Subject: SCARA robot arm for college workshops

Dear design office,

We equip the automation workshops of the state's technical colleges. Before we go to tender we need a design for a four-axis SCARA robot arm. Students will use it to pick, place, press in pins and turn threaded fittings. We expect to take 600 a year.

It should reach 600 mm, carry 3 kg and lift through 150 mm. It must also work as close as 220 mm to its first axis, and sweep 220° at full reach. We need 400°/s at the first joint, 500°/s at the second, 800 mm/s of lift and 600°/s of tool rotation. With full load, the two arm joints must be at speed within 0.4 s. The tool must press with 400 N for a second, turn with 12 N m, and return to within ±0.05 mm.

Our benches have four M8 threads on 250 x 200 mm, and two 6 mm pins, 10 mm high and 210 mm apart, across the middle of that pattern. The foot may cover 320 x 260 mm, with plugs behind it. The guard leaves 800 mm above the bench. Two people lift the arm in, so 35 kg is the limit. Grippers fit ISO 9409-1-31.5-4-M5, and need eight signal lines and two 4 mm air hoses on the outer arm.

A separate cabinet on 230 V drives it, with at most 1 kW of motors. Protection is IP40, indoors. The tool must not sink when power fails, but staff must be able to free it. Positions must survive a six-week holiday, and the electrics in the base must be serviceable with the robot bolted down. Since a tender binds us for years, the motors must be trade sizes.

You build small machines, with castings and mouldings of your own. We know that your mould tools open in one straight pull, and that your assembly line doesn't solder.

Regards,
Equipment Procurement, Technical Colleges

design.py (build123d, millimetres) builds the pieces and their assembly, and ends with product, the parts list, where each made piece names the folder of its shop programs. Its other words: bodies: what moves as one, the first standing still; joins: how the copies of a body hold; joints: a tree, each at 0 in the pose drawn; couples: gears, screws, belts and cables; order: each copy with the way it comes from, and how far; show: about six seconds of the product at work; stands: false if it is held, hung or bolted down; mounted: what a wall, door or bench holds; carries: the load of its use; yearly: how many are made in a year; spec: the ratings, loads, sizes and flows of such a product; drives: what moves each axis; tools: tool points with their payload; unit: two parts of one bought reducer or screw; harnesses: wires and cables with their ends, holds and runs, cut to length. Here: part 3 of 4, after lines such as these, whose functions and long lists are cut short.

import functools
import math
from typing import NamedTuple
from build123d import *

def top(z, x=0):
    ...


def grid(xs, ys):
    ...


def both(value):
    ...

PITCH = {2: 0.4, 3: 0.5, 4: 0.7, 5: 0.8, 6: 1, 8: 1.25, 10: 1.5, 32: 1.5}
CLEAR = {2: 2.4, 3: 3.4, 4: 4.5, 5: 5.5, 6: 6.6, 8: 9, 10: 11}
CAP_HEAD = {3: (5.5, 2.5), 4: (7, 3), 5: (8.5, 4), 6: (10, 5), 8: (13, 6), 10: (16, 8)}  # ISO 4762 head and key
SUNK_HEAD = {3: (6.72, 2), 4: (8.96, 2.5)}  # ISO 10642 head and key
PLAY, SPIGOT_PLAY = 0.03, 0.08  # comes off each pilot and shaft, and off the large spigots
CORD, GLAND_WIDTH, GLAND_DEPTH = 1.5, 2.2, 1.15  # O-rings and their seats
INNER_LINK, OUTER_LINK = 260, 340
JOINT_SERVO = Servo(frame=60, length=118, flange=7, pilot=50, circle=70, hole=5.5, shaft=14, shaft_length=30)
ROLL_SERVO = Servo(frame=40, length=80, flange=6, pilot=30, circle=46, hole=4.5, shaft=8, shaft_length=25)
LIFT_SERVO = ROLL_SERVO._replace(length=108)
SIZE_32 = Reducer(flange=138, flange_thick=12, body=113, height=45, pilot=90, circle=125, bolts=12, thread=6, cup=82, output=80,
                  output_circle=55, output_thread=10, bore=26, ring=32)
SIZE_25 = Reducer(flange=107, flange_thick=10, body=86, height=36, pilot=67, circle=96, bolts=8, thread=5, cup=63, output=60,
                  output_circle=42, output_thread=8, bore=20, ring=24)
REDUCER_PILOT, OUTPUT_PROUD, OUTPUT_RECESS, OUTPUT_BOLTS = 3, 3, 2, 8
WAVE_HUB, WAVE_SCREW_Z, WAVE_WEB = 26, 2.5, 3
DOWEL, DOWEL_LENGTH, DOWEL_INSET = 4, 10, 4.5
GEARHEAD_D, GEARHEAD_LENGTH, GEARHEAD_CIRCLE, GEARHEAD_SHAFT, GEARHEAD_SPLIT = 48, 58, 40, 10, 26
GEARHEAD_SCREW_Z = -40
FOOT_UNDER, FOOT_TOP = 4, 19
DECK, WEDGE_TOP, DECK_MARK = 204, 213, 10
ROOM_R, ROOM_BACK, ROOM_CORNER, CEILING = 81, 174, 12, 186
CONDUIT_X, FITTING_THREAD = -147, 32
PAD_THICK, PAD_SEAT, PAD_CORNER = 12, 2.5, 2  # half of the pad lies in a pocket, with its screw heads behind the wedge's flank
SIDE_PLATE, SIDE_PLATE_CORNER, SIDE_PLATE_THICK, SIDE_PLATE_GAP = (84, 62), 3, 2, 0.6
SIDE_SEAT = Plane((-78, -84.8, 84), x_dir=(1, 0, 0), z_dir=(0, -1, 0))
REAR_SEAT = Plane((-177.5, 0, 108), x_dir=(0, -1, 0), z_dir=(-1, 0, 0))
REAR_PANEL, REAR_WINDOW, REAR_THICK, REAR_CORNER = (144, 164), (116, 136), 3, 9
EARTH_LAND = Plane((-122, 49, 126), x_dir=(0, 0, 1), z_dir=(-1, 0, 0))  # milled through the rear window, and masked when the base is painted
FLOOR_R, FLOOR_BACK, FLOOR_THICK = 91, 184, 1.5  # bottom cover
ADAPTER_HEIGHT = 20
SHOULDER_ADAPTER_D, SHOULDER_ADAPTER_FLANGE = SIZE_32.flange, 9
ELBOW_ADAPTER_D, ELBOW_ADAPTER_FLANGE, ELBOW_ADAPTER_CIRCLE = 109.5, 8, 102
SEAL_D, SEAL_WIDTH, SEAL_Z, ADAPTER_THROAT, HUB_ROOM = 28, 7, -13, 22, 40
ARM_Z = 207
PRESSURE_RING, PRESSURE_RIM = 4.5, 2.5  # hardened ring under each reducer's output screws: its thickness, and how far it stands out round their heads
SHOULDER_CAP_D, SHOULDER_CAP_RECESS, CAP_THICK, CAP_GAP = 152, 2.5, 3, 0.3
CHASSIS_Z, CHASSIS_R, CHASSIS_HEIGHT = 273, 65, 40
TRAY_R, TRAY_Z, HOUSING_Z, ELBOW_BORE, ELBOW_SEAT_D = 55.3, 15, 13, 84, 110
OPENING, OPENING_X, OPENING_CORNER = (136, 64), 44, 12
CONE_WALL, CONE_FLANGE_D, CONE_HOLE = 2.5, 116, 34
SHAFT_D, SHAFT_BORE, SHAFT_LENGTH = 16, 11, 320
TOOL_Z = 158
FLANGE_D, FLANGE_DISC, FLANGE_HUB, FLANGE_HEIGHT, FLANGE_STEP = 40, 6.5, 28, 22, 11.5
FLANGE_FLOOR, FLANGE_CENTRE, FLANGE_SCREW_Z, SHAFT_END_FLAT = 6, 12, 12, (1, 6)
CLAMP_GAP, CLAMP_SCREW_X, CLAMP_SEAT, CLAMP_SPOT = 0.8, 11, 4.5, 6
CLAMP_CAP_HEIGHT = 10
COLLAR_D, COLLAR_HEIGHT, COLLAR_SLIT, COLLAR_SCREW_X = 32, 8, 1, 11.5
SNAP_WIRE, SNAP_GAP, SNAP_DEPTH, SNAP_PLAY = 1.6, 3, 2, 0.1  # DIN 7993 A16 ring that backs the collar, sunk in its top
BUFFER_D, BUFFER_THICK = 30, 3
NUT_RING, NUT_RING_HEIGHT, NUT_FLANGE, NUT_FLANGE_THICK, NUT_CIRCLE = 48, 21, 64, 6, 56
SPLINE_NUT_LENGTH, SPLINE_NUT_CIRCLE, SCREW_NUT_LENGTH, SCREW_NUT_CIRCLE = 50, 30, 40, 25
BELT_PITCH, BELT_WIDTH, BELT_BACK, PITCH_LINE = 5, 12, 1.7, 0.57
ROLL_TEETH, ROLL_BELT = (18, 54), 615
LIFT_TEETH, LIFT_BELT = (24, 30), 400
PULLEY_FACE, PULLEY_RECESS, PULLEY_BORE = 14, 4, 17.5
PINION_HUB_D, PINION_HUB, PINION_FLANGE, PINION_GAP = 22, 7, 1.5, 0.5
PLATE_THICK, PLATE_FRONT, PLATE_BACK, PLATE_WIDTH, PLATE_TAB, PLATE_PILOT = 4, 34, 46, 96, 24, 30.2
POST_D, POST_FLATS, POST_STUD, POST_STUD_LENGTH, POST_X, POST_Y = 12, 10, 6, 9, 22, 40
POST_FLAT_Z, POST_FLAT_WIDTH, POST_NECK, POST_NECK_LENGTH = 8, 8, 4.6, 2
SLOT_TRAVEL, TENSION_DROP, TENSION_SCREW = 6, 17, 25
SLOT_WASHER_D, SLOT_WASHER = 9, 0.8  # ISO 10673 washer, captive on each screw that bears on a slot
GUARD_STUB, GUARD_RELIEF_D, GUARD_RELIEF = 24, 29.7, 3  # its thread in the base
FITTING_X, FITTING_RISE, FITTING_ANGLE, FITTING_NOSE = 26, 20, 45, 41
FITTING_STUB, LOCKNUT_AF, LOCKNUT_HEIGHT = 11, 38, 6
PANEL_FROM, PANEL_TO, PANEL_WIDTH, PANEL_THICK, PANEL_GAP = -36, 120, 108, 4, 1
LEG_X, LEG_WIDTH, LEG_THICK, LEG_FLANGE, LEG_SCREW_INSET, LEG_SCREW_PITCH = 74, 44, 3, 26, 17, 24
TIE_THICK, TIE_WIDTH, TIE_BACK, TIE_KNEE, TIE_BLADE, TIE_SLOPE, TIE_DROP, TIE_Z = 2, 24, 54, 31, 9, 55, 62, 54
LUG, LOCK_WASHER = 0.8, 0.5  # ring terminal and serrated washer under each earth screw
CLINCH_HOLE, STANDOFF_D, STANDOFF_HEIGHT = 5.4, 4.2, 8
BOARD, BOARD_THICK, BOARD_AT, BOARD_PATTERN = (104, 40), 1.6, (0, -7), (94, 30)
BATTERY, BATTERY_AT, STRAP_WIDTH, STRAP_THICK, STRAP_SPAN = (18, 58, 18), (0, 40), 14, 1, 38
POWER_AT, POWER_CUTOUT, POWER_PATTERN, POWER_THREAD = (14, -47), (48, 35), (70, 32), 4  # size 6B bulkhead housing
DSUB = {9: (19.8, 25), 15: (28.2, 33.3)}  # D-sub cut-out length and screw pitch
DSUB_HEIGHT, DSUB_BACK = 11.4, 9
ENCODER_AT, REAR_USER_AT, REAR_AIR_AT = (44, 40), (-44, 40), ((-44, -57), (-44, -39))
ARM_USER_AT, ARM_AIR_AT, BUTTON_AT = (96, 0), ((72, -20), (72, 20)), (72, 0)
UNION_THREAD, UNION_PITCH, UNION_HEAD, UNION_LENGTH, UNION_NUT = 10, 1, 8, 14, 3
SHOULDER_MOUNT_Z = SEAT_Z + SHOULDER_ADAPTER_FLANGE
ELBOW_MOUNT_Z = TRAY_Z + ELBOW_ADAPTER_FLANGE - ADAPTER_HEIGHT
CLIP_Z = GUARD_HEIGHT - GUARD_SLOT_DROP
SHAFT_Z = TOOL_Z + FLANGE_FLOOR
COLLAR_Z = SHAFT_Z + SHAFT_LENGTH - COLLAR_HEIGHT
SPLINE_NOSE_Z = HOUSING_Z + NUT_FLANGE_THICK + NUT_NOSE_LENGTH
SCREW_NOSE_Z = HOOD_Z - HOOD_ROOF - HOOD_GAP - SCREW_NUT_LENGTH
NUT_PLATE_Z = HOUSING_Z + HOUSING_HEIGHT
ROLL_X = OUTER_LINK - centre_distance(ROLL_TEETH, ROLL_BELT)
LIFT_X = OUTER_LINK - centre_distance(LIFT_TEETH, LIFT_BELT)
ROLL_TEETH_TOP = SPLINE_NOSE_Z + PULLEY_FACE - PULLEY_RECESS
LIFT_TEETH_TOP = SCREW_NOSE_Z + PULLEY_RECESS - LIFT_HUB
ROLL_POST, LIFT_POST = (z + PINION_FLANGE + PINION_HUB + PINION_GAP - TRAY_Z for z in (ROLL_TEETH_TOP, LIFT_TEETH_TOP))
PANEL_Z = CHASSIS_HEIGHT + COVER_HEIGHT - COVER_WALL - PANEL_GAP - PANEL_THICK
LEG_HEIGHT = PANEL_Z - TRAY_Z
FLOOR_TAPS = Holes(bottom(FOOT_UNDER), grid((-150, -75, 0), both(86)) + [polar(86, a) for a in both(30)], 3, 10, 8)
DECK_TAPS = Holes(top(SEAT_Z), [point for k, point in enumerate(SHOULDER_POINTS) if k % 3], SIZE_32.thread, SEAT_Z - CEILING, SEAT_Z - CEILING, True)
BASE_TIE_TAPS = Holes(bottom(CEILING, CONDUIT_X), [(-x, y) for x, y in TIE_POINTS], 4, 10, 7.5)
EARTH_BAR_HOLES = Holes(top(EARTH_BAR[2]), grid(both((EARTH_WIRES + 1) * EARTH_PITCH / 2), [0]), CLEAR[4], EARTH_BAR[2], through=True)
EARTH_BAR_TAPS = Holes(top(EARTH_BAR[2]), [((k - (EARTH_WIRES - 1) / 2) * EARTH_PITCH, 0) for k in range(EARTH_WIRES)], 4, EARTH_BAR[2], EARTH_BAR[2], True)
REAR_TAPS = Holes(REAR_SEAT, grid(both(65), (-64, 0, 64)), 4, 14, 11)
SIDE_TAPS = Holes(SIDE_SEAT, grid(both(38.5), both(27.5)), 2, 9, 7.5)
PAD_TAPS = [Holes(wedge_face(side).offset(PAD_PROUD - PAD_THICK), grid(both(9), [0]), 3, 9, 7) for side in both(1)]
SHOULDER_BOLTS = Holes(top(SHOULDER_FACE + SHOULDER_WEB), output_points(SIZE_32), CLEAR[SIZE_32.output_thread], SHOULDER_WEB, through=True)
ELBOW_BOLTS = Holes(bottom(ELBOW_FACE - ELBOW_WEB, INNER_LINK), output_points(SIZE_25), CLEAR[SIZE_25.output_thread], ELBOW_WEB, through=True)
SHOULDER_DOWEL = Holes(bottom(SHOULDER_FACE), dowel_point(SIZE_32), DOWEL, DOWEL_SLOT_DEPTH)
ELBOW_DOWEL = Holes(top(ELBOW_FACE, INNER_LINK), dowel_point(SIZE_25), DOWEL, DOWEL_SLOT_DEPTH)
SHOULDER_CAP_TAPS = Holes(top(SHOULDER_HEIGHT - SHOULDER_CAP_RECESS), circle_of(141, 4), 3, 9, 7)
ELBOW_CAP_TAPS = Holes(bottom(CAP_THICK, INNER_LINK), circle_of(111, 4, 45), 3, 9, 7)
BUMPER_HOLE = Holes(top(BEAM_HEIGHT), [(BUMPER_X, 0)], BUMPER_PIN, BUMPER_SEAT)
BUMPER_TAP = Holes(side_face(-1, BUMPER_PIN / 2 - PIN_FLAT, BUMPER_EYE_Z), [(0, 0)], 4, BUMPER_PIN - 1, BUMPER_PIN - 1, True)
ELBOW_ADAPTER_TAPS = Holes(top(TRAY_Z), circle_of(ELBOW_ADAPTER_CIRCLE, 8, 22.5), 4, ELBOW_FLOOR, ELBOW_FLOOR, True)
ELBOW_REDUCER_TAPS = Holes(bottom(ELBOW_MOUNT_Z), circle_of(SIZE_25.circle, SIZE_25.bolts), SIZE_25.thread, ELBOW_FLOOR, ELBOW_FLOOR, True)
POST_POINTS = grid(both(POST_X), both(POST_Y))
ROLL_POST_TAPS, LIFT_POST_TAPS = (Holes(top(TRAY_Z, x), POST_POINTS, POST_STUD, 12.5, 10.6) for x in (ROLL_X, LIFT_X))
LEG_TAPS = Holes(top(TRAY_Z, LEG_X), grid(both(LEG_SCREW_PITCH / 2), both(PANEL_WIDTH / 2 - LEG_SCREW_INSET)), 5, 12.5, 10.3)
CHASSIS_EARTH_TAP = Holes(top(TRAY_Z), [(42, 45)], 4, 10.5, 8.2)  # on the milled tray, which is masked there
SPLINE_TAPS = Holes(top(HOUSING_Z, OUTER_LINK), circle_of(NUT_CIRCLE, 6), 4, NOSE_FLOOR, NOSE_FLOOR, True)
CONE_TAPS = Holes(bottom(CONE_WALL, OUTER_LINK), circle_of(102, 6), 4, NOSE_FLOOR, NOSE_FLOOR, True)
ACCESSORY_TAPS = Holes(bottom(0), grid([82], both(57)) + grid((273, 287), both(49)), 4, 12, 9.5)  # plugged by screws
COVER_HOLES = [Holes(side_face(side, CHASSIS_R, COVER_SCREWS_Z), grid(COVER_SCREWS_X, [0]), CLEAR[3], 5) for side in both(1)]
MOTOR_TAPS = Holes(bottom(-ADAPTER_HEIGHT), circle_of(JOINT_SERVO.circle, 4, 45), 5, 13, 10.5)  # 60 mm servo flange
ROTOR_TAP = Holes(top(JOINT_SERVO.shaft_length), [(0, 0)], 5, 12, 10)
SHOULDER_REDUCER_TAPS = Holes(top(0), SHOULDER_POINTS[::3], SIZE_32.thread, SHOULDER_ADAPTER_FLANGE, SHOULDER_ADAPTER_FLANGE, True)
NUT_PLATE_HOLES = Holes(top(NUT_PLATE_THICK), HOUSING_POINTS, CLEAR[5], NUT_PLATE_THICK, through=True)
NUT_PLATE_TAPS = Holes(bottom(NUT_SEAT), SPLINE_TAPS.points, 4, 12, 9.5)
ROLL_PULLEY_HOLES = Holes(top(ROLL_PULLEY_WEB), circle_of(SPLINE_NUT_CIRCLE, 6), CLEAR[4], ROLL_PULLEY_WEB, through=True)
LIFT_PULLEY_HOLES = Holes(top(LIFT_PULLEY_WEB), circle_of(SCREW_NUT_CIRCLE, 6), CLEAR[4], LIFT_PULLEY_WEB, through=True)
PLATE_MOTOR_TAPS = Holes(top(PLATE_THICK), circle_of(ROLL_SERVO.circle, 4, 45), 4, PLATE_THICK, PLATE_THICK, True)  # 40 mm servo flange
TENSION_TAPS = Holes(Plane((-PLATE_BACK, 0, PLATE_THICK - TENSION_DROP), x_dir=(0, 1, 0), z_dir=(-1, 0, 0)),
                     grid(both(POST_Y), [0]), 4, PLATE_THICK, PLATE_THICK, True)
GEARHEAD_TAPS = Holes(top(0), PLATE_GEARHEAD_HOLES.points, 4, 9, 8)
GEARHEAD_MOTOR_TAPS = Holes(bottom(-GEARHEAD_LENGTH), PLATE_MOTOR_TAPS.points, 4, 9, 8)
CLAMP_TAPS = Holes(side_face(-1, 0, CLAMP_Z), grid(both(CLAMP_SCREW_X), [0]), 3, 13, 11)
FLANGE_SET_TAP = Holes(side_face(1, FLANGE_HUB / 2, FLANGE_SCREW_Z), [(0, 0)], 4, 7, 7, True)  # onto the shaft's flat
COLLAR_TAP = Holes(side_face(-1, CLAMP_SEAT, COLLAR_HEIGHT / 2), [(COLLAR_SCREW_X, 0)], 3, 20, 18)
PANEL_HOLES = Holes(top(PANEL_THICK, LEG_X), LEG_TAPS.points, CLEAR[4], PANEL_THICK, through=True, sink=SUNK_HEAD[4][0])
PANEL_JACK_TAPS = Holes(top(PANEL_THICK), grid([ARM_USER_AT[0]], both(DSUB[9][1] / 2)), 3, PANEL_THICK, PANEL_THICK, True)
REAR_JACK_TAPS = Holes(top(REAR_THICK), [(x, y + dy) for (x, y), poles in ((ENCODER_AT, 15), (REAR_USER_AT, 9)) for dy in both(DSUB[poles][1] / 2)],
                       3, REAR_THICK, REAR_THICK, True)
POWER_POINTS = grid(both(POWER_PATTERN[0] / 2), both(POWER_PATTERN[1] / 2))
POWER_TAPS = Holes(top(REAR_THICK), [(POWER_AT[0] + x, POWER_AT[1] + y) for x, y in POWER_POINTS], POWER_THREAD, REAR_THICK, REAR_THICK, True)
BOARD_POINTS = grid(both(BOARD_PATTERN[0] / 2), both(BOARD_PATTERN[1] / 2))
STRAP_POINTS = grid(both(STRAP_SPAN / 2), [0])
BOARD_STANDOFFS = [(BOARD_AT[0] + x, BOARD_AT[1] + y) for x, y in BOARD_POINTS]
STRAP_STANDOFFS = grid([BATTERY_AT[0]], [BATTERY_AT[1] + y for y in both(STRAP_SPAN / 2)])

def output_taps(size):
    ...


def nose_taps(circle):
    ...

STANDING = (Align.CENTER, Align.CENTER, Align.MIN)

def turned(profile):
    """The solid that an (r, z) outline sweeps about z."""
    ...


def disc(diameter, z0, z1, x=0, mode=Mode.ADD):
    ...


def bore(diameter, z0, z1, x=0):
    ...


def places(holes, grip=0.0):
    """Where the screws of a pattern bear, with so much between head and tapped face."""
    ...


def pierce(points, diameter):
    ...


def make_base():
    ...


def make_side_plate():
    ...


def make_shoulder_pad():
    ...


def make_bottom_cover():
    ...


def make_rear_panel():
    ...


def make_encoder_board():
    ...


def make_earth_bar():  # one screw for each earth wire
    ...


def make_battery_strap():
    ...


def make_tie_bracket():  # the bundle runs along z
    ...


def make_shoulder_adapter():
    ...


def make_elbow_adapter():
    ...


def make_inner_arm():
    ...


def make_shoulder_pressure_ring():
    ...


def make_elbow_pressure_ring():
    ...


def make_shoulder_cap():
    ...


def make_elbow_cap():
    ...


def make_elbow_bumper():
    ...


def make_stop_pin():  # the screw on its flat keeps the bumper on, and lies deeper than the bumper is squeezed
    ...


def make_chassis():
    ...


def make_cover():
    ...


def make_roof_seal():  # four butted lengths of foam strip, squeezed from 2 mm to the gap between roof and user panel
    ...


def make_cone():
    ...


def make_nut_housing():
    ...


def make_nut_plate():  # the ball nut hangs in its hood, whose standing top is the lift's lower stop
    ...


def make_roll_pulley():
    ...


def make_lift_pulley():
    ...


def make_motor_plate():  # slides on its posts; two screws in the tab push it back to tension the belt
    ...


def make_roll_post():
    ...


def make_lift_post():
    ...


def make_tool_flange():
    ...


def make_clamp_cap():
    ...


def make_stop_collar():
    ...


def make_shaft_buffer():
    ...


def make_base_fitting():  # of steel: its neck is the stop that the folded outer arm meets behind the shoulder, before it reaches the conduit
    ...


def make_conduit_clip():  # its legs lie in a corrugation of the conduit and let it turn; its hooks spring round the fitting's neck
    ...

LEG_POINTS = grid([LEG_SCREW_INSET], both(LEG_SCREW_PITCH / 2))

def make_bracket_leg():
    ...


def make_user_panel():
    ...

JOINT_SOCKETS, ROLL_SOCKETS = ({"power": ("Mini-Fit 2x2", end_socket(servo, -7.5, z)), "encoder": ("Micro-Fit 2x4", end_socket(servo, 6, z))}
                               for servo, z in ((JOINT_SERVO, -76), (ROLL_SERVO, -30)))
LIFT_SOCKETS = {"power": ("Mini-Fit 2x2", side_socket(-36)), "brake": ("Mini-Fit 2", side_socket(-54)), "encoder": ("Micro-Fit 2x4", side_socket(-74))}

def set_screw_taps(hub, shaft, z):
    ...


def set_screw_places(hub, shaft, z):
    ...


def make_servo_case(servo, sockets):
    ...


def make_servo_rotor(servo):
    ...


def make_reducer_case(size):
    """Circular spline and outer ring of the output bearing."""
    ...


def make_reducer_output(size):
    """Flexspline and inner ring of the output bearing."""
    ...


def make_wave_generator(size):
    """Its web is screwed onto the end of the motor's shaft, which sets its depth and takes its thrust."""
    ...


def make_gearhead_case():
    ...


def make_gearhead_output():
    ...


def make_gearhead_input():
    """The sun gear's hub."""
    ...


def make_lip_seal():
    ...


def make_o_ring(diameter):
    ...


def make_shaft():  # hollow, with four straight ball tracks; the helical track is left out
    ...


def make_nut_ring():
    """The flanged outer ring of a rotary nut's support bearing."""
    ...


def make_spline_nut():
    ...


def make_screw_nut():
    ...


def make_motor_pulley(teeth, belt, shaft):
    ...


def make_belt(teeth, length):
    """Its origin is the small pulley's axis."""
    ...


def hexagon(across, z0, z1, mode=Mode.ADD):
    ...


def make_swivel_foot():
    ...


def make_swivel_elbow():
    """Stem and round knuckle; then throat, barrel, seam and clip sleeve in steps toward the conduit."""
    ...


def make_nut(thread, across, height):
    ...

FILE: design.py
POWER_FLANGE, POWER_BACK, POWER_EARTH = 4, 3, (18, 0)
POWER_PINS = grid([4.4 * (k - 2.5) for k in range(6)], [4.4 * (k - 1.5) for k in range(4)])


def make_power_socket():
    with BuildPart() as socket:
        with BuildSketch():
            RectangleRounded(80, 43, 4)
            pierce(POWER_POINTS, CLEAR[POWER_THREAD])
        extrude(amount=POWER_FLANGE)
        with BuildSketch():
            RectangleRounded(60, 43, 5)
        extrude(amount=27)
        with Locations((0, 0, -POWER_BACK)):
            Box(44, 27, POWER_BACK, align=STANDING)
        with Locations((0, 0, 14)):
            Box(52, 35, 13, align=STANDING, mode=Mode.SUBTRACT)
            with Locations(*POWER_PINS):
                Cylinder(0.8, 9, align=STANDING)
        with Locations(*[(x, 0, 10) for x in both(31)]):  # pivots of the locking lever
            Cylinder(3, 4, rotation=(0, 90, 0))
    return socket.part


DSUB_FLANGE = 1


def make_dsub(poles):  # IEC 60807-3 shell
    length, pitch = DSUB[poles]
    with BuildPart() as socket:
        with BuildSketch():
            RectangleRounded(pitch + 6, 12.6, 1)
            pierce(grid(both(pitch / 2), [0]), 3.1)
        extrude(amount=DSUB_FLANGE)
        with BuildSketch(top(-DSUB_BACK)) as shell:
            Trapezoid(length - 2, 8.4, 80)
            fillet(shell.vertices(), 2.5)
        extrude(amount=DSUB_BACK + DSUB_FLANGE + 6)
        with Locations(*[(1.385 * (k - poles // 2), 1.42 * (-1) ** (k + 1), DSUB_FLANGE) for k in range(poles)]):
            Cylinder(0.55, 6, align=STANDING, mode=Mode.SUBTRACT)
    return socket.part


def make_jack_screw():
    with BuildPart() as screw:
        hexagon(4.75, 0, 5)
        disc(3, -5, 0)
        bore(2.8, 1, 5)
    return screw.part


def make_air_union():  # bulkhead push-in union for 4 mm hose
    with BuildPart() as union:
        hexagon(13, 0, 4)
        disc(UNION_THREAD, -UNION_LENGTH, UNION_HEAD)
        bore(4, -UNION_LENGTH, UNION_HEAD)
    return union.part


BUTTON_BACK = 19


def make_brake_button():
    with BuildPart() as button:
        disc(UNION_THREAD, -UNION_LENGTH, 0)
        disc(14, 0, 3)
        disc(9, 3, 6)
        with Locations(*[(x, 0, -BUTTON_BACK) for x in both(2)]):
            Box(2, 0.6, BUTTON_BACK - UNION_LENGTH, align=STANDING)
    return button.part


def make_battery():
    with BuildPart() as battery:
        Box(*BATTERY, align=STANDING)
        fillet(battery.edges().filter_by(Axis.Y), 2)
        with Locations(*[(0, y, BATTERY[2]) for y in both(STRAP_WIDTH / 2 + 1.2)]):
            Box(BATTERY[0] - 4, 2, STRAP_THICK, align=STANDING)
    return battery.part


# ================================================================ fasteners
def shank(thread, length):
    tip = min(0.12 * thread, 0.6)
    return [(0, -length), (thread / 2 - tip, -length), (thread / 2, tip - length)]


@functools.cache
def make_cap_screw(thread, length):
    head, key = CAP_HEAD[thread]
    with BuildPart() as screw:
        add(turned(shank(thread, length) + [(thread / 2, 0), (head / 2, 0), (head / 2, 0.9 * thread), (0.45 * head, thread), (0, thread)]))
        hexagon(key, 0.45 * thread, thread, Mode.SUBTRACT)
    return screw.part


@functools.cache
def make_washer_screw(thread, length):
    with BuildPart() as screw:
        with Locations((0, 0, SLOT_WASHER)):
            add(make_cap_screw(thread, length))
        disc(SLOT_WASHER_D, 0, SLOT_WASHER)
    return screw.part


@functools.cache
def make_sunk_screw(thread, length):
    head, key = SUNK_HEAD[thread]
    with BuildPart() as screw:
        add(turned(shank(thread, length) + [(thread / 2, (thread - head) / 2), (head / 2, 0), (0, 0)]))
        hexagon(key, -0.44 * thread, 0, Mode.SUBTRACT)
    return screw.part


@functools.cache
def make_button_screw(thread, length, head, height, key):
    with BuildPart() as screw:
        add(turned(shank(thread, length) + [(thread / 2, 0), (0, 0)]))
        disc(head, 0, height)
        fillet(screw.edges().sort_by(Axis.Z)[-1], 0.7 * height)
        hexagon(key, 0.35 * height, height, Mode.SUBTRACT)
    return screw.part


def make_set_screw():
    with BuildPart() as screw:
        add(turned(shank(4, 6) + [(2, 0), (0, 0)]))
        hexagon(2, -2.3, 0, Mode.SUBTRACT)
    return screw.part


def make_snap_ring():
    with BuildPart() as ring:
        Torus(SHAFT_D / 2, SNAP_WIRE / 2)
        with Locations((SHAFT_D / 2, 0)):
            Box(2 * SNAP_WIRE, SNAP_GAP, 2 * SNAP_WIRE, mode=Mode.SUBTRACT)
    return ring.part


def make_lock_washer():
    with BuildPart() as washer:
        with BuildSketch():
            Circle(4)
            pierce([(0, 0)], 4.3)
            with PolarLocations(4, 11):
                Rectangle(2, 0.5, mode=Mode.SUBTRACT)
        extrude(amount=LOCK_WASHER)
    return washer.part


def make_dowel():
    with BuildPart() as pin:
        disc(DOWEL, 0, DOWEL_LENGTH)
        chamfer(pin.edges().filter_by(GeomType.CIRCLE), 0.4)
    return pin.part


def make_clinch_nut():
    with BuildPart() as nut:
        disc(7.9, 0, 2)
        disc(CLINCH_HOLE, -0.9, 0)
        bore(4, -0.9, 2)
    return nut.part


def make_standoff():
    with BuildPart() as standoff:
        disc(STANDOFF_D, 0, STANDOFF_HEIGHT)
        bore(3, 0, STANDOFF_HEIGHT)
    return standoff.part


# ================================================================ places: the straight arm points to -y
FLIP, ABOUT = Rot(180, 0, 0), Rot(0, 0, 180)
BASE = Rot(0, 0, -90)
ARM = BASE * Pos(0, 0, ARM_Z)
OUTER = BASE * Pos(INNER_LINK, 0, CHASSIS_Z)
QUILL = BASE * Pos(INNER_LINK + OUTER_LINK, 0, 0)
SHOULDER_DRIVE = BASE * Pos(0, 0, SHOULDER_MOUNT_Z)
ELBOW_DRIVE = OUTER * Pos(0, 0, ELBOW_MOUNT_Z) * FLIP
SHOULDER_WAVE = SHOULDER_DRIVE * ABOUT
SHOULDER_MOTOR, ELBOW_MOTOR = (drive * Pos(0, 0, -ADAPTER_HEIGHT) for drive in (SHOULDER_WAVE, ELBOW_DRIVE))
SPLINE_NUT = OUTER * Pos(OUTER_LINK, 0, SPLINE_NOSE_Z)
SCREW_NUT = OUTER * Pos(OUTER_LINK, 0, SCREW_NOSE_Z) * FLIP
NUT_PLATE = OUTER * Pos(OUTER_LINK, 0, NUT_PLATE_Z)
ROLL_PLATE = OUTER * Pos(ROLL_X, 0, TRAY_Z + ROLL_POST)
LIFT_PLATE = OUTER * Pos(LIFT_X, 0, TRAY_Z + LIFT_POST)

PLATES = (ROLL_PLATE, LIFT_PLATE)
GEARHEAD, LIFT_MOTOR = (plate * Pos(0, 0, PLATE_THICK) * FLIP for plate in PLATES)
ROLL_MOTOR = GEARHEAD * Pos(0, 0, -GEARHEAD_LENGTH)
ELBOW_CASE, ROLL_CASE = (motor * Rot(0, 0, -90) for motor in (ELBOW_MOTOR, ROLL_MOTOR))  # their sockets lie to one side, clear of the twist loop
GEARHEAD_OUTPUT = GEARHEAD * Rot(0, 0, -2 * 360 / ROLL_TEETH[0])
ROLL_PINION, LIFT_PINION = (face * Pos(0, 0, PLATE_THICK + PINION_GAP) for face in (GEARHEAD_OUTPUT, LIFT_MOTOR))
TOOL = QUILL * Pos(0, 0, TOOL_Z)
COLLAR = QUILL * Pos(0, 0, COLLAR_Z) * Rot(0, 0, 150)
PANEL = OUTER * Pos(0, 0, PANEL_Z)
PANEL_TOP = PANEL * Pos(0, 0, PANEL_THICK)
LEGS = [OUTER * Pos(LEG_X, side * PANEL_WIDTH / 2, TRAY_Z) * Rot(0, 0, -90 * side) for side in both(1)]
SWIVEL = PANEL_TOP * Pos(FITTING_X, 0, 0)
BASE_TIE = BASE * Pos(CONDUIT_X, 0, CEILING) * ABOUT
BASE_FITTING = BASE * Pos(CONDUIT_X, 0, WEDGE_TOP)
REAR = BASE * REAR_SEAT.location
REAR_FACE = REAR * Pos(0, 0, REAR_THICK)
POWER_SOCKET, ENCODER_SOCKET = REAR_FACE * Pos(*POWER_AT), REAR_FACE * Pos(*ENCODER_AT) * Rot(0, 0, 90)
USER_SOCKETS = [REAR_FACE * Pos(*REAR_USER_AT) * Rot(0, 0, 90), PANEL_TOP * Pos(*ARM_USER_AT) * Rot(0, 0, 90)]
UNIONS = [REAR_FACE * Pos(*at) for at in REAR_AIR_AT] + [PANEL_TOP * Pos(*at) for at in ARM_AIR_AT]
BUTTON = PANEL_TOP * Pos(*BUTTON_AT) * Rot(0, 0, 90)
FLOOR = BASE * Pos(0, 0, FOOT_UNDER - FLOOR_THICK)
ENCODER_BOARD = REAR_FACE * Pos(*BOARD_AT, -STANDOFF_HEIGHT) * FLIP * ABOUT
BATTERY_BOX = REAR * Pos(*BATTERY_AT) * Rot(0, 0, -90) * FLIP
STRAP = BATTERY_BOX * Pos(0, 0, STANDOFF_HEIGHT - REAR_THICK)
TENSION_GRIP = TENSION_SCREW - (PLATE_BACK - POST_X - POST_D / 2)
EARTH_SEAT = BASE * EARTH_LAND.location
EARTHS = [(EARTH_SEAT, EARTH_BAR_TAPS), (OUTER, CHASSIS_EARTH_TAP)]
BUMPER = ARM * places(BUMPER_HOLE)[0]


def spread(frame, holes, grip, piece):
    """A copy of a screw in each hole of a pattern."""
    return [frame * place * piece for place in places(holes, grip)]


if __name__ == "__main__":
    cap, sunk = make_cap_screw, make_sunk_screw
    joint_servo, joint_rotor = make_servo_case(JOINT_SERVO, JOINT_SOCKETS), make_servo_rotor(JOINT_SERVO)
    lip_seal, set_screw, dowel, nut_ring = make_lip_seal(), make_set_screw(), make_dowel(), make_nut_ring()
    pad, buffer, motor_plate, leg = make_shoulder_pad(), make_shaft_buffer(), make_motor_plate(), make_bracket_leg()
    user_socket, jack_screw, union, union_nut = make_dsub(9), make_jack_screw(), make_air_union(), make_nut(UNION_THREAD, 13, UNION_NUT)
    button_screw = make_button_screw(3, 8, 5.7, 1.65, 2)
    lock_nut, clinch_nut, standoff, lock_washer = make_nut(4, 7, 3.2), make_clinch_nut(), make_standoff(), make_lock_washer()

    assembly = Compound(children=[
        BASE * make_base(),  # Base-1
        BASE * SIDE_SEAT.location * make_side_plate(),  # Side plate-1
        *spread(BASE, SIDE_TAPS, SIDE_PLATE_THICK, make_button_screw(2, 6, 4, 1.6, 1.3)),  # Side plate screw
        *[BASE * taps.plane.location * pad for taps in PAD_TAPS],  # Shoulder pad
        *[screw for taps in PAD_TAPS for screw in spread(BASE, taps, PAD_SEAT, button_screw)],  # Pad screw

        SHOULDER_DRIVE * make_shoulder_adapter(),  # Shoulder adapter-1
        ELBOW_DRIVE * make_elbow_adapter(),  # Elbow adapter-1
        *[motor * joint_servo for motor in (SHOULDER_MOTOR, ELBOW_CASE)],  # Joint servo
        *[motor * joint_rotor for motor in (SHOULDER_MOTOR, ELBOW_MOTOR)],  # Joint rotor
        *[screw for drive in (SHOULDER_DRIVE, ELBOW_DRIVE) for screw in spread(drive, MOTOR_TAPS, JOINT_SERVO.flange, cap(5, 16))],  # Joint servo screw
        *[drive * Pos(0, 0, SEAL_Z) * lip_seal for drive in (SHOULDER_DRIVE, ELBOW_DRIVE)],  # Lip seal
        *[wave * place * set_screw for wave in (SHOULDER_WAVE, ELBOW_DRIVE) for place in set_screw_places(WAVE_HUB, JOINT_SERVO.shaft, WAVE_SCREW_Z)],  # Wave set screw
        *[screw for motor in (SHOULDER_MOTOR, ELBOW_MOTOR) for screw in spread(motor, ROTOR_TAP, WAVE_WEB, cap(5, 10))],  # Wave end screw
        SHOULDER_WAVE * make_wave_generator(SIZE_32),  # Shoulder wave generator-1
        SHOULDER_DRIVE * make_reducer_case(SIZE_32),  # Shoulder reducer case-1
        SHOULDER_DRIVE * make_reducer_output(SIZE_32),  # Shoulder reducer output-1
        SHOULDER_DRIVE * Pos(0, 0, -GLAND_DEPTH / 2) * make_o_ring(SIZE_32.pilot),  # Shoulder case O-ring-1
        SHOULDER_DRIVE * Pos(0, 0, SIZE_32.height + GLAND_DEPTH / 2) * make_o_ring(SIZE_32.ring),  # Shoulder output O-ring-1
        *spread(SHOULDER_DRIVE, SHOULDER_REDUCER_TAPS, SIZE_32.flange_thick, cap(6, 20)),  # Shoulder reducer screw
        *spread(BASE, DECK_TAPS, SHOULDER_ADAPTER_FLANGE + SIZE_32.flange_thick, cap(6, 35)),  # Shoulder adapter screw
        ELBOW_DRIVE * make_wave_generator(SIZE_25),  # Elbow wave generator-1
        ELBOW_DRIVE * make_reducer_case(SIZE_25),  # Elbow reducer case-1
        ELBOW_DRIVE * make_reducer_output(SIZE_25),  # Elbow reducer output-1
        ELBOW_DRIVE * Pos(0, 0, -GLAND_DEPTH / 2) * make_o_ring(SIZE_25.pilot),  # Elbow case O-ring-1
        ELBOW_DRIVE * Pos(0, 0, SIZE_25.height + GLAND_DEPTH / 2) * make_o_ring(SIZE_25.ring),  # Elbow output O-ring-1
        *spread(OUTER, ELBOW_REDUCER_TAPS, SIZE_25.flange_thick, cap(5, 20)),  # Elbow reducer screw
        *spread(OUTER, ELBOW_ADAPTER_TAPS, ELBOW_ADAPTER_FLANGE, cap(4, 16)),  # Elbow adapter screw

        ARM * make_inner_arm(),  # Inner arm-1
        *[pin for hole in (SHOULDER_DOWEL, ELBOW_DOWEL) for pin in spread(ARM, hole, -DOWEL_LENGTH / 2, dowel)],  # Dowel
        ARM * SHOULDER_BOLTS.plane.location * make_shoulder_pressure_ring(),  # Shoulder pressure ring-1
        ARM * ELBOW_BOLTS.plane.location * make_elbow_pressure_ring(),  # Elbow pressure ring-1
        *spread(ARM, SHOULDER_BOLTS, PRESSURE_RING, cap(10, 30)),  # Shoulder output screw
        *spread(ARM, ELBOW_BOLTS, PRESSURE_RING, cap(8, 30)),  # Elbow output screw
        ARM * SHOULDER_CAP_TAPS.plane.location * make_shoulder_cap(),  # Shoulder cap-1
        ARM * ELBOW_CAP_TAPS.plane.location * make_elbow_cap(),  # Elbow cap-1
        *[screw for taps in (SHOULDER_CAP_TAPS, ELBOW_CAP_TAPS) for screw in spread(ARM, taps, CAP_THICK, sunk(3, 8))],  # Cap screw
        BUMPER * make_elbow_bumper(),  # Elbow bumper-1
        BUMPER * make_stop_pin(),  # Stop pin-1
        *spread(BUMPER, BUMPER_TAP, 0, make_button_screw(4, 8, 7.6, 2.2, 2.5)),  # Bumper screw

        OUTER * make_chassis(),  # Chassis-1
        *spread(OUTER, ACCESSORY_TAPS, 0, cap(4, 8)),  # Accessory screw
        SPLINE_NUT * nut_ring,  # Spline nut ring-1
        SPLINE_NUT * make_spline_nut(),  # Spline nut-1
        SPLINE_NUT * make_roll_pulley(),  # Roll pulley-1
        *spread(SPLINE_NUT, ROLL_PULLEY_HOLES, 0, cap(4, 16)),  # Roll pulley screw
        *spread(OUTER, SPLINE_TAPS, NUT_FLANGE_THICK, cap(4, 14)),  # Nut ring screw
        OUTER * Pos(OUTER_LINK, 0, HOUSING_Z) * make_nut_housing(),  # Nut housing-1
        NUT_PLATE * make_nut_plate(),  # Nut plate-1
        *spread(NUT_PLATE, NUT_PLATE_HOLES, 0, cap(5, 80)),  # Housing screw
        SCREW_NUT * nut_ring,  # Ball nut ring-1
        SCREW_NUT * make_screw_nut(),  # Ball nut-1
        SCREW_NUT * make_lift_pulley(),  # Lift pulley-1
        *spread(SCREW_NUT, LIFT_PULLEY_HOLES, 0, cap(4, 20)),  # Lift pulley screw
        *spread(NUT_PLATE, NUT_PLATE_TAPS, NUT_FLANGE_THICK, cap(4, 14)),  # Nut ring screw

        *spread(OUTER, ROLL_POST_TAPS, 0, make_roll_post()),  # Roll post
        *spread(OUTER, LIFT_POST_TAPS, 0, make_lift_post()),  # Lift post
        *[plate * motor_plate for plate in PLATES],  # Motor plate
        *[plate * Pos(x, y, PLATE_THICK) * make_washer_screw(4, 10) for plate in PLATES for x, y in POST_POINTS],  # Motor plate screw
        *[screw for plate in PLATES for screw in spread(plate, TENSION_TAPS, TENSION_GRIP, cap(4, TENSION_SCREW))],  # Tension screw
        *[nut for plate in PLATES for nut in spread(plate, TENSION_TAPS, 0, lock_nut)],  # Tension nut
        GEARHEAD * make_gearhead_case(),  # Gearhead case-1
        GEARHEAD_OUTPUT * make_gearhead_output(),  # Gearhead output-1
        GEARHEAD * make_gearhead_input(),  # Gearhead input-1
        *[GEARHEAD * place * set_screw for place in set_screw_places(PINION_HUB_D, ROLL_SERVO.shaft, GEARHEAD_SCREW_Z)],  # Gearhead set screw
        *spread(GEARHEAD, GEARHEAD_TAPS, PLATE_THICK, cap(4, 10)),  # Gearhead screw
        ROLL_CASE * make_servo_case(ROLL_SERVO, ROLL_SOCKETS),  # Roll servo-1
        ROLL_MOTOR * make_servo_rotor(ROLL_SERVO),  # Roll rotor-1
        *spread(GEARHEAD, GEARHEAD_MOTOR_TAPS, ROLL_SERVO.flange, cap(4, 12)),  # Roll servo screw
        ROLL_PINION * make_motor_pulley(ROLL_TEETH[0], ROLL_BELT, GEARHEAD_SHAFT),  # Roll motor pulley-1
        *[ROLL_PINION * place * set_screw for place in set_screw_places(PINION_HUB_D, GEARHEAD_SHAFT, PINION_HUB / 2)],  # Pulley set screw
        OUTER * Pos(ROLL_X, 0, ROLL_TEETH_TOP - (PULLEY_FACE + BELT_WIDTH) / 2) * make_belt(ROLL_TEETH, ROLL_BELT),  # Roll belt-1
        LIFT_MOTOR * make_servo_case(LIFT_SERVO, LIFT_SOCKETS),  # Lift servo-1
        LIFT_MOTOR * make_servo_rotor(LIFT_SERVO),  # Lift rotor-1
        *spread(LIFT_PLATE, PLATE_MOTOR_TAPS, LIFT_SERVO.flange, cap(4, 10)),  # Lift servo screw
        LIFT_PINION * make_motor_pulley(LIFT_TEETH[0], LIFT_BELT, LIFT_SERVO.shaft),  # Lift motor pulley-1
        *[LIFT_PINION * place * set_screw for place in set_screw_places(PINION_HUB_D, LIFT_SERVO.shaft, PINION_HUB / 2)],  # Pulley set screw
        OUTER * Pos(LIFT_X, 0, LIFT_TEETH_TOP - (PULLEY_FACE + BELT_WIDTH) / 2) * make_belt(LIFT_TEETH, LIFT_BELT),  # Lift belt-1

        QUILL * Pos(0, 0, SHAFT_Z) * make_shaft(),  # Shaft-1
        SPLINE_NUT * Pos(0, 0, -SPLINE_NUT_LENGTH - BUFFER_THICK) * buffer,  # Shaft buffer-1
        COLLAR * Pos(0, 0, -BUFFER_THICK) * buffer,  # Shaft buffer-2
        COLLAR * make_stop_collar(),  # Stop collar-1
        COLLAR * Pos(0, 0, COLLAR_HEIGHT - SNAP_DEPTH) * make_snap_ring(),  # Snap ring-1
        *spread(COLLAR, COLLAR_TAP, 0, cap(3, 10)),  # Clamp screw
        TOOL * make_tool_flange(),  # Tool flange-1
        TOOL * Pos(0, 0, FLANGE_HEIGHT - CLAMP_CAP_HEIGHT) * make_clamp_cap(),  # Clamp cap-1
        *spread(TOOL, CLAMP_TAPS, CLAMP_SEAT, cap(3, 10)),  # Clamp screw
        *spread(TOOL, FLANGE_SET_TAP, (SHAFT_D - FLANGE_HUB) / 2 - SHAFT_END_FLAT[0] + 6, set_screw),  # Flange set screw
        OUTER * Pos(OUTER_LINK, 0, 0) * make_cone(),  # Cone-1
        *spread(OUTER, CONE_TAPS, CONE_WALL, cap(4, 10)),  # Cone screw

        *[place * leg for place in LEGS],  # Bracket leg
        *spread(OUTER, LEG_TAPS, LEG_THICK, cap(5, 12)),  # Leg screw
        *[place * Pos(x, y, LEG_HEIGHT - LEG_THICK) * FLIP * clinch_nut for place in LEGS for x, y in LEG_POINTS],  # Clinch nut
        PANEL * make_user_panel(),  # User panel-1
        *spread(PANEL, PANEL_HOLES, 0, sunk(4, 12)),  # User panel screw
        BASE_TIE * make_tie_bracket(),  # Tie bracket-1
        *spread(BASE, BASE_TIE_TAPS, TIE_THICK, cap(4, 6)),  # Tie bracket screw
        EARTH_SEAT * make_earth_bar(),  # Earth bar-1
        *spread(EARTH_SEAT, EARTH_BAR_HOLES, LOCK_WASHER, cap(4, 16)),  # Earth bar screw
        *[washer for earth in EARTHS for washer in spread(*earth, LUG, lock_washer)],  # Earth lock washer
        *spread(EARTH_SEAT, EARTH_BAR_HOLES, 0, lock_washer),  # Earth lock washer
        *[screw for earth in EARTHS for screw in spread(*earth, LUG + LOCK_WASHER, cap(4, 8))],  # Earth screw
        BASE_FITTING * make_base_fitting(),  # Base fitting-1
        BASE_FITTING * Pos(0, 0, CLIP_Z) * make_conduit_clip(),  # Conduit clip-1
        SWIVEL * make_swivel_foot(),  # Swivel foot-1
        SWIVEL * make_swivel_elbow(),  # Swivel elbow-1
        PANEL * Pos(FITTING_X, 0, -LOCKNUT_HEIGHT) * Rot(0, 0, 30) * make_nut(FITTING_THREAD, LOCKNUT_AF, LOCKNUT_HEIGHT),  # Fitting locknut-1
        *[place * user_socket for place in USER_SOCKETS],  # User socket
        *spread(REAR, REAR_JACK_TAPS, DSUB_FLANGE, jack_screw),  # Jack screw
        *spread(PANEL, PANEL_JACK_TAPS, DSUB_FLANGE, jack_screw),  # Jack screw
        *[place * union for place in UNIONS],  # Air union
        *[place * Pos(0, 0, -UNION_NUT - wall) * union_nut for place, wall in zip([*UNIONS, BUTTON], 2 * [REAR_THICK] + 3 * [PANEL_THICK])],  # Panel nut
        BUTTON * make_brake_button(),  # Brake button-1
        OUTER * Pos(0, 0, CHASSIS_HEIGHT) * make_cover(),  # Cover-1
        PANEL_TOP * Pos(OPENING_X, 0, 0) * make_roof_seal(),  # Roof seal-1
        *[screw for holes in COVER_HOLES for screw in spread(OUTER * Pos(0, 0, CHASSIS_HEIGHT), holes, -PLAY, cap(3, 8))],  # Cover screw

        REAR * make_rear_panel(),  # Rear panel-1
        *spread(BASE, REAR_TAPS, REAR_THICK, cap(4, 8)),  # Rear panel screw
        POWER_SOCKET * make_power_socket(),  # Power socket-1
        *spread(REAR, POWER_TAPS, POWER_FLANGE, cap(POWER_THREAD, 8)),  # Power socket screw
        ENCODER_SOCKET * make_dsub(15),  # Encoder socket-1
        FLOOR * make_bottom_cover(),  # Bottom cover-1
        *spread(BASE, FLOOR_TAPS, FLOOR_THICK, button_screw),  # Bottom cover screw
        *[REAR_FACE * Pos(*point) * FLIP * standoff for point in BOARD_STANDOFFS + STRAP_STANDOFFS],  # Standoff
        ENCODER_BOARD * make_encoder_board(),  # Encoder board-1
        *[ENCODER_BOARD * Pos(x, y, BOARD_THICK) * cap(3, 8) for x, y in BOARD_POINTS],  # Board screw
        BATTERY_BOX * make_battery(),  # Battery-1
        STRAP * make_battery_strap(),  # Battery strap-1
        *[STRAP * Pos(x, y, STRAP_THICK) * cap(3, 8) for x, y in STRAP_POINTS],  # Strap screw
    ])


# ================================================================ the product
def at(frame, x=0, y=0, z=0):
    """A point of a frame, in the product's coordinates."""
    return [round(v, 3) for v in (frame * Pos(x, y, z)).position]


def way(frame, x=0, y=0, z=0):
    """A direction of a frame, in the product's coordinates."""
    return [round(v, 5) for v in ((frame * Pos(x, y, z)).position - frame.position).normalized()]


def copies(name, last, first=1):
    return [f"{name}-{k}" for k in range(first, last + 1)]


def tapped(*patterns):
    return [{"male": False, "d": holes.d, "pitch": PITCH[holes.d], "from": at(place), "to": at(place, z=-holes.thread)}
            for holes in patterns for place in places(holes)]


def threaded(male, d, z0, z1, x=0, pitch=0):
    return [{"male": male, "d": d, "pitch": pitch or PITCH[d], "from": [x, 0, z0], "to": [x, 0, z1]}]


def made(name, material, finish, **more):
    return {name: {"folder": name.lower().replace(" ", "_"), "material": material, "finish": finish, **more}}


def bought(name, what, material, finish, grams, **more):
    return {name: {"bought": what, "material": material, "finish": finish, "grams": grams, **more}}


RED, BLACK, ORANGE = "#e0262a paint", "#232323 plastic", "#d2691e plastic"
CAST, BAR, SHEET = "aluminium A356", "aluminium 6061-T6", "aluminium 5052-H32"
CAST_TEMPER = "T6"
SERVO_400 = "AC servo motor 60 mm, 400 W, 200 V, 2.8 A, 1.27 N m, 5000 rpm, 17-bit absolute encoder"
SERVO_100 = "AC servo motor 40 mm, 100 W, 200 V, 1.1 A, 0.32 N m, 5000 rpm, 17-bit absolute encoder"
SERVO_BRAKED = SERVO_100 + ", spring-applied brake 24 V"
REDUCER_32 = "strain wave reducer unit, size 32, 50:1, with crossed roller bearing for a tilting moment of 313 N m"
REDUCER_25 = "strain wave reducer unit, size 25, 50:1, with crossed roller bearing for a tilting moment of 156 N m"
PLANETARY = "planetary gearbox 10:1, 3 arcmin, for a 40 mm servo"
SCREW_SPLINE = f"rotary ball screw and ball spline set 1616, hollow, {SHAFT_LENGTH} long"
SWIVEL_FITTING = "45 degree swivel conduit fitting M32x1.5"

PIECES = {
    **made("Base", CAST, RED, threads=threaded(False, FITTING_THREAD, WEDGE_TOP, CEILING, CONDUIT_X)),
    **made("Inner arm", CAST, RED),
    **made("Chassis", CAST, RED, threads=tapped(ROLL_POST_TAPS, LIFT_POST_TAPS)),
    **made("Cover", "ABS V0", BLACK),
    **made("Cone", "ABS V0", "#0e0e0e plastic"),
    **made("Side plate", SHEET, RED),
    **made("Shoulder cap", SHEET, "dark grey paint"),
    **made("Elbow cap", SHEET, "dark grey paint"),
    **made("Shoulder pad", "TPU", ORANGE),
    **made("Elbow bumper", "TPU", ORANGE),
    **made("Stop pin", "alloy steel 42CrMo4", "blackened steel"),
    **made("Base fitting", "steel C45", "black paint", threads=threaded(True, FITTING_THREAD, -GUARD_RELIEF, -GUARD_STUB)),
    **made("Shoulder pressure ring", "steel C45", "blackened steel"),
    **made("Elbow pressure ring", "steel C45", "blackened steel"),
    **made("Shaft buffer", "rubber NBR", "#c8c8c8 plastic"),
    **made("Shoulder adapter", BAR, "aluminium"),
    **made("Elbow adapter", BAR, "aluminium"),
    **made("Nut housing", BAR, "aluminium"),
    **made("Nut plate", BAR, "aluminium"),
    **made("Roll pulley", BAR, "aluminium"),
    **made("Lift pulley", BAR, "aluminium"),
    **made("Motor plate", "mild steel S235", "zinc steel"),
    **made("Roll post", "free-cutting steel 11SMnPb30", "zinc steel", threads=threaded(True, POST_STUD, -POST_NECK_LENGTH, -POST_STUD_LENGTH)),
    **made("Lift post", "free-cutting steel 11SMnPb30", "zinc steel", threads=threaded(True, POST_STUD, -POST_NECK_LENGTH, -POST_STUD_LENGTH)),
    **made("Tool flange", "steel C45", "nickel"),
    **made("Clamp cap", "steel C45", "nickel"),
    **made("Stop collar", "steel C45", "nickel"),
    **made("Bracket leg", "structural steel S355", "zinc steel"),
    **made("User panel", SHEET, "black paint"),
    **made("Tie bracket", "steel DC01", "zinc steel"),
    **made("Rear panel", "steel DC01", "zinc steel"),
    **made("Bottom cover", "steel DC01", "zinc steel"),
    **made("Battery strap", "steel DC01", "zinc steel"),
    **made("Earth bar", "brass C360", "tin"),
    **made("Encoder board", "FR4", "green plastic"),
    **made("Conduit clip", "stainless spring steel 301", "stainless steel", flexible=True),
    **bought("Joint servo", SERVO_400, "aluminium", "black paint", 950),
    **bought("Joint rotor", SERVO_400, "steel", "steel", 400, threads=tapped(ROTOR_TAP)),
    **bought("Roll servo", SERVO_100, "aluminium", "black paint", 380),
    **bought("Roll rotor", SERVO_100, "steel", "steel", 90),
    **bought("Lift servo", SERVO_BRAKED, "aluminium", "black paint", 560),
    **bought("Lift rotor", SERVO_BRAKED, "steel", "steel", 140),
    **bought("Shoulder reducer case", REDUCER_32, "steel", "steel", 1950),
    **bought("Shoulder reducer output", REDUCER_32, "steel", "blackened steel", 800, threads=tapped(output_taps(SIZE_32))),
    **bought("Shoulder wave generator", REDUCER_32, "steel", "steel", 450, threads=tapped(*set_screw_taps(WAVE_HUB, JOINT_SERVO.shaft, WAVE_SCREW_Z))),
    **bought("Elbow reducer case", REDUCER_25, "steel", "steel", 930),
    **bought("Elbow reducer output", REDUCER_25, "steel", "blackened steel", 360, threads=tapped(output_taps(SIZE_25))),
    **bought("Elbow wave generator", REDUCER_25, "steel", "steel", 210, threads=tapped(*set_screw_taps(WAVE_HUB, JOINT_SERVO.shaft, WAVE_SCREW_Z))),
    **bought("Gearhead case", PLANETARY, "steel", "steel", 350, threads=tapped(GEARHEAD_TAPS, GEARHEAD_MOTOR_TAPS)),
    **bought("Gearhead output", PLANETARY, "steel", "steel", 120),
    **bought("Gearhead input", PLANETARY, "steel", "steel", 50, threads=tapped(*set_screw_taps(PINION_HUB_D, ROLL_SERVO.shaft, GEARHEAD_SCREW_Z))),
    **bought("Shaft", SCREW_SPLINE, "steel", "chrome", 250),
    **bought("Spline nut ring", SCREW_SPLINE, "steel", "steel", 150),
    **bought("Spline nut", SCREW_SPLINE, "steel", "steel", 200, threads=tapped(nose_taps(SPLINE_NUT_CIRCLE))),
    **bought("Ball nut ring", SCREW_SPLINE, "steel", "steel", 150),
    **bought("Ball nut", SCREW_SPLINE, "steel", "steel", 230, threads=tapped(nose_taps(SCREW_NUT_CIRCLE))),
    **bought("Roll motor pulley", "flanged timing pulley HTD 5M with zero-backlash gaps, 18 teeth, bore 10", "aluminium", "aluminium", 28,
             threads=tapped(*set_screw_taps(PINION_HUB_D, GEARHEAD_SHAFT, PINION_HUB / 2))),
    **bought("Lift motor pulley", "flanged timing pulley HTD 5M with zero-backlash gaps, 24 teeth, bore 8", "aluminium", "aluminium", 50,
             threads=tapped(*set_screw_taps(PINION_HUB_D, LIFT_SERVO.shaft, PINION_HUB / 2))),
    **bought("Roll belt", "timing belt HTD 615-5M-12, glass cord", "rubber CR", "black rubber", 30),
    **bought("Lift belt", "timing belt HTD 400-5M-12, glass cord", "rubber CR", "black rubber", 20),

    **bought("Lip seal", "rotary shaft seal 14x28x7", "rubber NBR", "black rubber", 5),
    **bought("Roof seal", "self-adhesive soft foam strip 6x2, four lengths", "rubber CR", "black rubber", 1),
    **bought("Snap ring", "round wire snap ring DIN 7993 A16", "spring steel", "steel", 0.7),
    **bought("Motor plate screw", "socket cap screw M4x10 with captive washer, ISO 10644", "steel", "blackened steel", 2,
             threads=threaded(True, 4, 0, SLOT_WASHER - 10)),  # 3 N m
    **bought("Earth lock washer", "serrated lock washer DIN 6798 A 4.3", "spring steel", "zinc steel", 0.15),
    **bought("Swivel foot", SWIVEL_FITTING, "PA6", "black plastic", 15, threads=threaded(True, FITTING_THREAD, 0, -FITTING_STUB)),
    **bought("Swivel elbow", SWIVEL_FITTING, "PA6", "black plastic", 35),
    **bought("Fitting locknut", "locknut M32x1.5", "PA6", "black plastic", 5, threads=threaded(False, FITTING_THREAD, 0, LOCKNUT_HEIGHT)),
    **bought("Power socket", "heavy-duty bulkhead connector size 6B, 24 poles and earth, 250 V 10 A", "aluminium", "grey paint", 150),
    **bought("Encoder socket", "D-sub 15 panel socket, solder cups", "steel", "nickel", 10),
    **bought("User socket", "D-sub 9 panel socket, solder cups", "steel", "nickel", 7),
    **bought("Jack screw", "D-sub jack screw M3x5", "brass", "nickel", 1, threads=threaded(True, 3, 0, -5)),
    **bought("Air union", "bulkhead push-in union for 4 mm hose, M10x1", "brass", "nickel", 16, threads=threaded(True, UNION_THREAD, 0, -UNION_LENGTH, pitch=UNION_PITCH)),
    **bought("Panel nut", "bulkhead nut M10x1", "brass", "nickel", 2, threads=threaded(False, UNION_THREAD, 0, UNION_NUT, pitch=UNION_PITCH)),
    **bought("Brake button", "push button M10x1, normally open, 24 V 1 A", "PA6", "black plastic", 5, threads=threaded(True, UNION_THREAD, 0, -UNION_LENGTH, pitch=UNION_PITCH)),
    **bought("Battery", "encoder battery box with lithium primary cell ER14505 3.6 V and lead", "ABS", "black plastic", 28),
    **{name: {"bought": what} for what, names in {
        f"ORING {SIZE_32.pilot}x{CORD}": ["Shoulder case O-ring"],
        f"ORING {SIZE_32.ring}x{CORD}": ["Shoulder output O-ring"],
        f"ORING {SIZE_25.pilot}x{CORD}": ["Elbow case O-ring"],
        f"ORING {SIZE_25.ring}x{CORD}": ["Elbow output O-ring"],
        "ISO2338 4x10": ["Dowel"],
        "ISO4026 M4x6": ["Wave set screw", "Pulley set screw", "Gearhead set screw", "Flange set screw"],
        "ISO4032 M4": ["Tension nut"],
        "CLINCH M4": ["Clinch nut"],
        "STANDOFF M3x8": ["Standoff"],
        "ISO7380 M3x8": ["Bottom cover screw", "Pad screw"],
        "ISO7380 M4x8": ["Bumper screw"],
        "ISO10642 M3x8": ["Cap screw"],
        "ISO10642 M4x12": ["User panel screw"],
        "ISO4762 M3x8": ["Board screw", "Strap screw"],
        "ISO4762 M4x6": ["Tie bracket screw"],
        "ISO4762 M4x8": ["Rear panel screw", "Power socket screw"],  # the socket's to 1 N m
        "ISO4762 M4x10": ["Gearhead screw", "Lift servo screw"],
        "ISO4762 M4x12": ["Roll servo screw"],
        "ISO4762 M4x14": ["Nut ring screw"],
        "ISO4762 M4x16": ["Elbow adapter screw", "Roll pulley screw"],
        "ISO4762 M4x20": ["Lift pulley screw"],
        "ISO4762 M4x25": ["Tension screw"],
        "ISO4762 M5x10": ["Wave end screw"],
        "ISO4762 M5x12": ["Leg screw"],
        "ISO4762 M5x16": ["Joint servo screw"],
        "ISO4762 M5x20": ["Elbow reducer screw"],
        "ISO4762 M5x80": ["Housing screw"],
        "ISO4762 M6x20": ["Shoulder reducer screw"],
        "ISO4762 M6x35": ["Shoulder adapter screw"],
        "ISO4762 M8x30": ["Elbow output screw"],  # class 12.9, crosswise to 30 N m: 23 kN
        "ISO4762 M10x30": ["Shoulder output screw"],  # class 12.9, crosswise to 60 N m: 37 kN
    }.items() for name in names},
    "Side plate screw": {"bought": "ISO7045 M2x6", "finish": RED},
    "Cover screw": {"bought": "ISO4762 M3x8", "finish": "stainless steel"},
    "Clamp screw": {"bought": "ISO4762 M3x10", "finish": "nickel"},  # class 12.9, 2 N m
    "Accessory screw": {"bought": "ISO4762 M4x8", "finish": "stainless steel"},
    "Earth screw": {"bought": "ISO4762 M4x8", "finish": "zinc steel"},  # 1.5 N m
    "Earth bar screw": {"bought": "ISO4762 M4x16", "finish": "zinc steel"},  # 2.5 N m, with contact grease on the land
    "Cone screw": {"bought": "ISO4762 M4x10", "finish": "stainless steel"},
}

# ---------------------------------------------------------------- order of assembly
# Every screw in the drives, the stops and the shaft's clamps goes in with medium thread locker.
UP, DOWN, BACK, FRONT = [0, 0, 1], [0, 0, -1], way(BASE, x=-1), way(BASE, x=1)


def put(names, side=UP, travel=40):
    return {"put": [names] if isinstance(names, str) else names, "from": side, "travel": travel}


def group(name, first, *steps):
    return {"group": name, "steps": [{"put": [first] if isinstance(first, str) else first}, *steps]}


def joint_drive(joint, k, wave, *more):
    """Motor, adapter and wave generator, joined on the bench."""
    out, back = way(wave, z=1), way(wave, z=-1)
    return group(f"{joint} drive", f"{joint} adapter-1",
                 put(f"Lip seal-{k}", out),
                 put([f"Joint servo-{k}", f"Joint rotor-{k}"], back),
                 put(copies("Joint servo screw", 4 * k, 4 * k - 3), back, 140),
                 put(f"{joint} wave generator-1", out),
                 put(f"Wave end screw-{k}", out),
                 put(f"Wave set screw-{2 * k - 1}", way(wave, x=1), 70),
                 put(f"Wave set screw-{2 * k}", way(wave, y=1), 70),
                 *more)


def reducer_steps(joint, k, out, taps):
    """The dowel is pressed in on the bench, with an anvil in the flexspline's empty cup."""
    return [put(f"{joint} case O-ring-1", out),
            group(f"{joint} reducer", [f"{joint} reducer output-1", f"{joint} reducer case-1"], put(f"Dowel-{k}", out)),
            put(f"@{joint} reducer", out),
            put(copies(f"{joint} reducer screw", len(taps.points)), out, 60)]


def pulley_steps(axis, k, pinion):
    """The motor pulley and the tension screws of a belt drive."""
    return [put(f"{axis} motor pulley-1", DOWN),
            put(f"Pulley set screw-{2 * k - 1}", way(pinion, x=1), 60),
            put(f"Pulley set screw-{2 * k}", way(pinion, y=1), 60),
            put(copies("Tension nut", 2 * k, 2 * k - 1), BACK),
            put(copies("Tension screw", 2 * k, 2 * k - 1), BACK)]


ORDER = [
    {"put": ["Base-1"]},
    put("Side plate-1", way(BASE, y=-1)),
    put(copies("Side plate screw", 4), way(BASE, y=-1)),
    *[put(names, way(BASE * taps.plane.location, z=1), 240) for k, taps in enumerate(PAD_TAPS, 1)
      for names in (f"Shoulder pad-{k}", copies("Pad screw", 2 * k, 2 * k - 1))],
    put("Tie bracket-1", DOWN, 200),
    put(copies("Tie bracket screw", 2), DOWN, 200),
    put("Earth bar-1", BACK, 80),
    put(copies("Earth lock washer", 9, 8), BACK, 80),
    put(copies("Earth bar screw", 2), BACK, 80),
    put("Base fitting-1"),
    joint_drive("Shoulder", 1, SHOULDER_WAVE, *reducer_steps("Shoulder", 1, UP, SHOULDER_REDUCER_TAPS)),
    put("@Shoulder drive", UP, 180),
    put(copies("Shoulder adapter screw", 8), UP, 70),
    # The shoulder motor's two leads are plugged, and the underside is closed for good: its cover carries nothing.
    put("Bottom cover-1", DOWN),
    put(copies("Bottom cover screw", 8), DOWN),
    put("Shoulder output O-ring-1"),
    # The stop pin is pressed in on the bench, with its boss on the anvil: the shoulder's bearing must not take the press.
    group("inner arm", "Inner arm-1", put("Stop pin-1", UP, 60)),
    put("@inner arm", UP, 60),
    put("Shoulder pressure ring-1"),
    put(copies("Shoulder output screw", OUTPUT_BOLTS), UP, 60),
    put("Shoulder cap-1"),
    put(copies("Cap screw", 4)),
    put("Elbow bumper-1"),
    put("Bumper screw-1", way(BUMPER, y=-1)),
    put("Elbow output O-ring-1", UP, 50),
    joint_drive("Elbow", 2, ELBOW_DRIVE),
    group("outer arm", "Chassis-1",
          put("@Elbow drive", UP, 100),
          put(copies("Elbow adapter screw", 8), UP, 140),
          *reducer_steps("Elbow", 2, DOWN, ELBOW_REDUCER_TAPS),
          put(copies("Accessory screw", 6), DOWN)),
    put("@outer arm", UP, 60),
    put("Elbow pressure ring-1", DOWN),
    put(copies("Elbow output screw", OUTPUT_BOLTS), DOWN, 60),
    put("Elbow cap-1", DOWN),
    put(copies("Cap screw", 8, 5), DOWN),
    group("spline nut", ["Spline nut ring-1", "Spline nut-1"], put("Shaft buffer-1", DOWN)),
    put("@spline nut", UP, 90),
    put(copies("Nut ring screw", 6), UP, 60),
    put("Roll pulley-1"),
    put(copies("Roll pulley screw", 6)),
    put("Nut housing-1", UP, 50),
    put([*copies("Roll post", 4), *copies("Lift post", 4)], UP, 60),
    *[step for k in (1, 2) for step in (group(f"leg {k}", f"Bracket leg-{k}", put(copies("Clinch nut", 2 * k, 2 * k - 1), DOWN)), put(f"@leg {k}", UP, 140))],
    put(copies("Leg screw", 4), UP, 140),
    group("roll drive", "Motor plate-1",
          put(["Gearhead case-1", "Gearhead output-1", "Gearhead input-1"]),
          put(copies("Gearhead screw", 4), DOWN),
          put(["Roll servo-1", "Roll rotor-1"]),
          put(copies("Roll servo screw", 4), UP, 100),
          put("Gearhead set screw-1", way(GEARHEAD, x=1), 50),
          put("Gearhead set screw-2", way(GEARHEAD, y=1), 50),
          *pulley_steps("Roll", 1, ROLL_PINION)),
    {"put": ["@roll drive"], "path": [[0, 0, 70], [-40 * v for v in BACK], [0, 0, 140]]},
    {"put": ["Roll belt-1"], "in_place": "threaded"},  # both belts are endless, and are laid slack over their pulleys
    put(copies("Motor plate screw", 4), UP, 160),
    group("lift drive", "Motor plate-2",
          put(["Lift servo-1", "Lift rotor-1"]),
          put(copies("Lift servo screw", 4), UP, 120),
          *pulley_steps("Lift", 2, LIFT_PINION)),
    put("@lift drive", UP, 150),
    {"put": ["Lift belt-1"], "in_place": "threaded"},
    # The ball nut never leaves its shaft; the spline nut's balls are caged.
    group("ball nut", ["Ball nut ring-1", "Ball nut-1", "Shaft-1"],
          put("Nut plate-1", UP, 150),
          put(copies("Nut ring screw", 12, 7), DOWN),
          put("Lift pulley-1", DOWN, 190),
          put(copies("Lift pulley screw", 6), DOWN)),
    put("@ball nut", UP, 200),
    # A run through the whole stroke centres the housing. Only then is it screwed down, and the lift belt tensioned.
    put(copies("Housing screw", 6), UP, 90),
    put(copies("Motor plate screw", 8, 5), UP, 130),
    put("Shaft buffer-2"),
    put("Stop collar-1"),
    {"put": ["Snap ring-1"], "in_place": "opened"},  # the collar is pushed down for it, and drawn back up over it
    put("Clamp screw-1", way(COLLAR, y=-1)),
    put("Cone-1", DOWN, 120),
    put(copies("Cone screw", 6), DOWN, 60),
    put("Tool flange-1", DOWN),
    put("Clamp cap-1", way(TOOL, y=-1)),
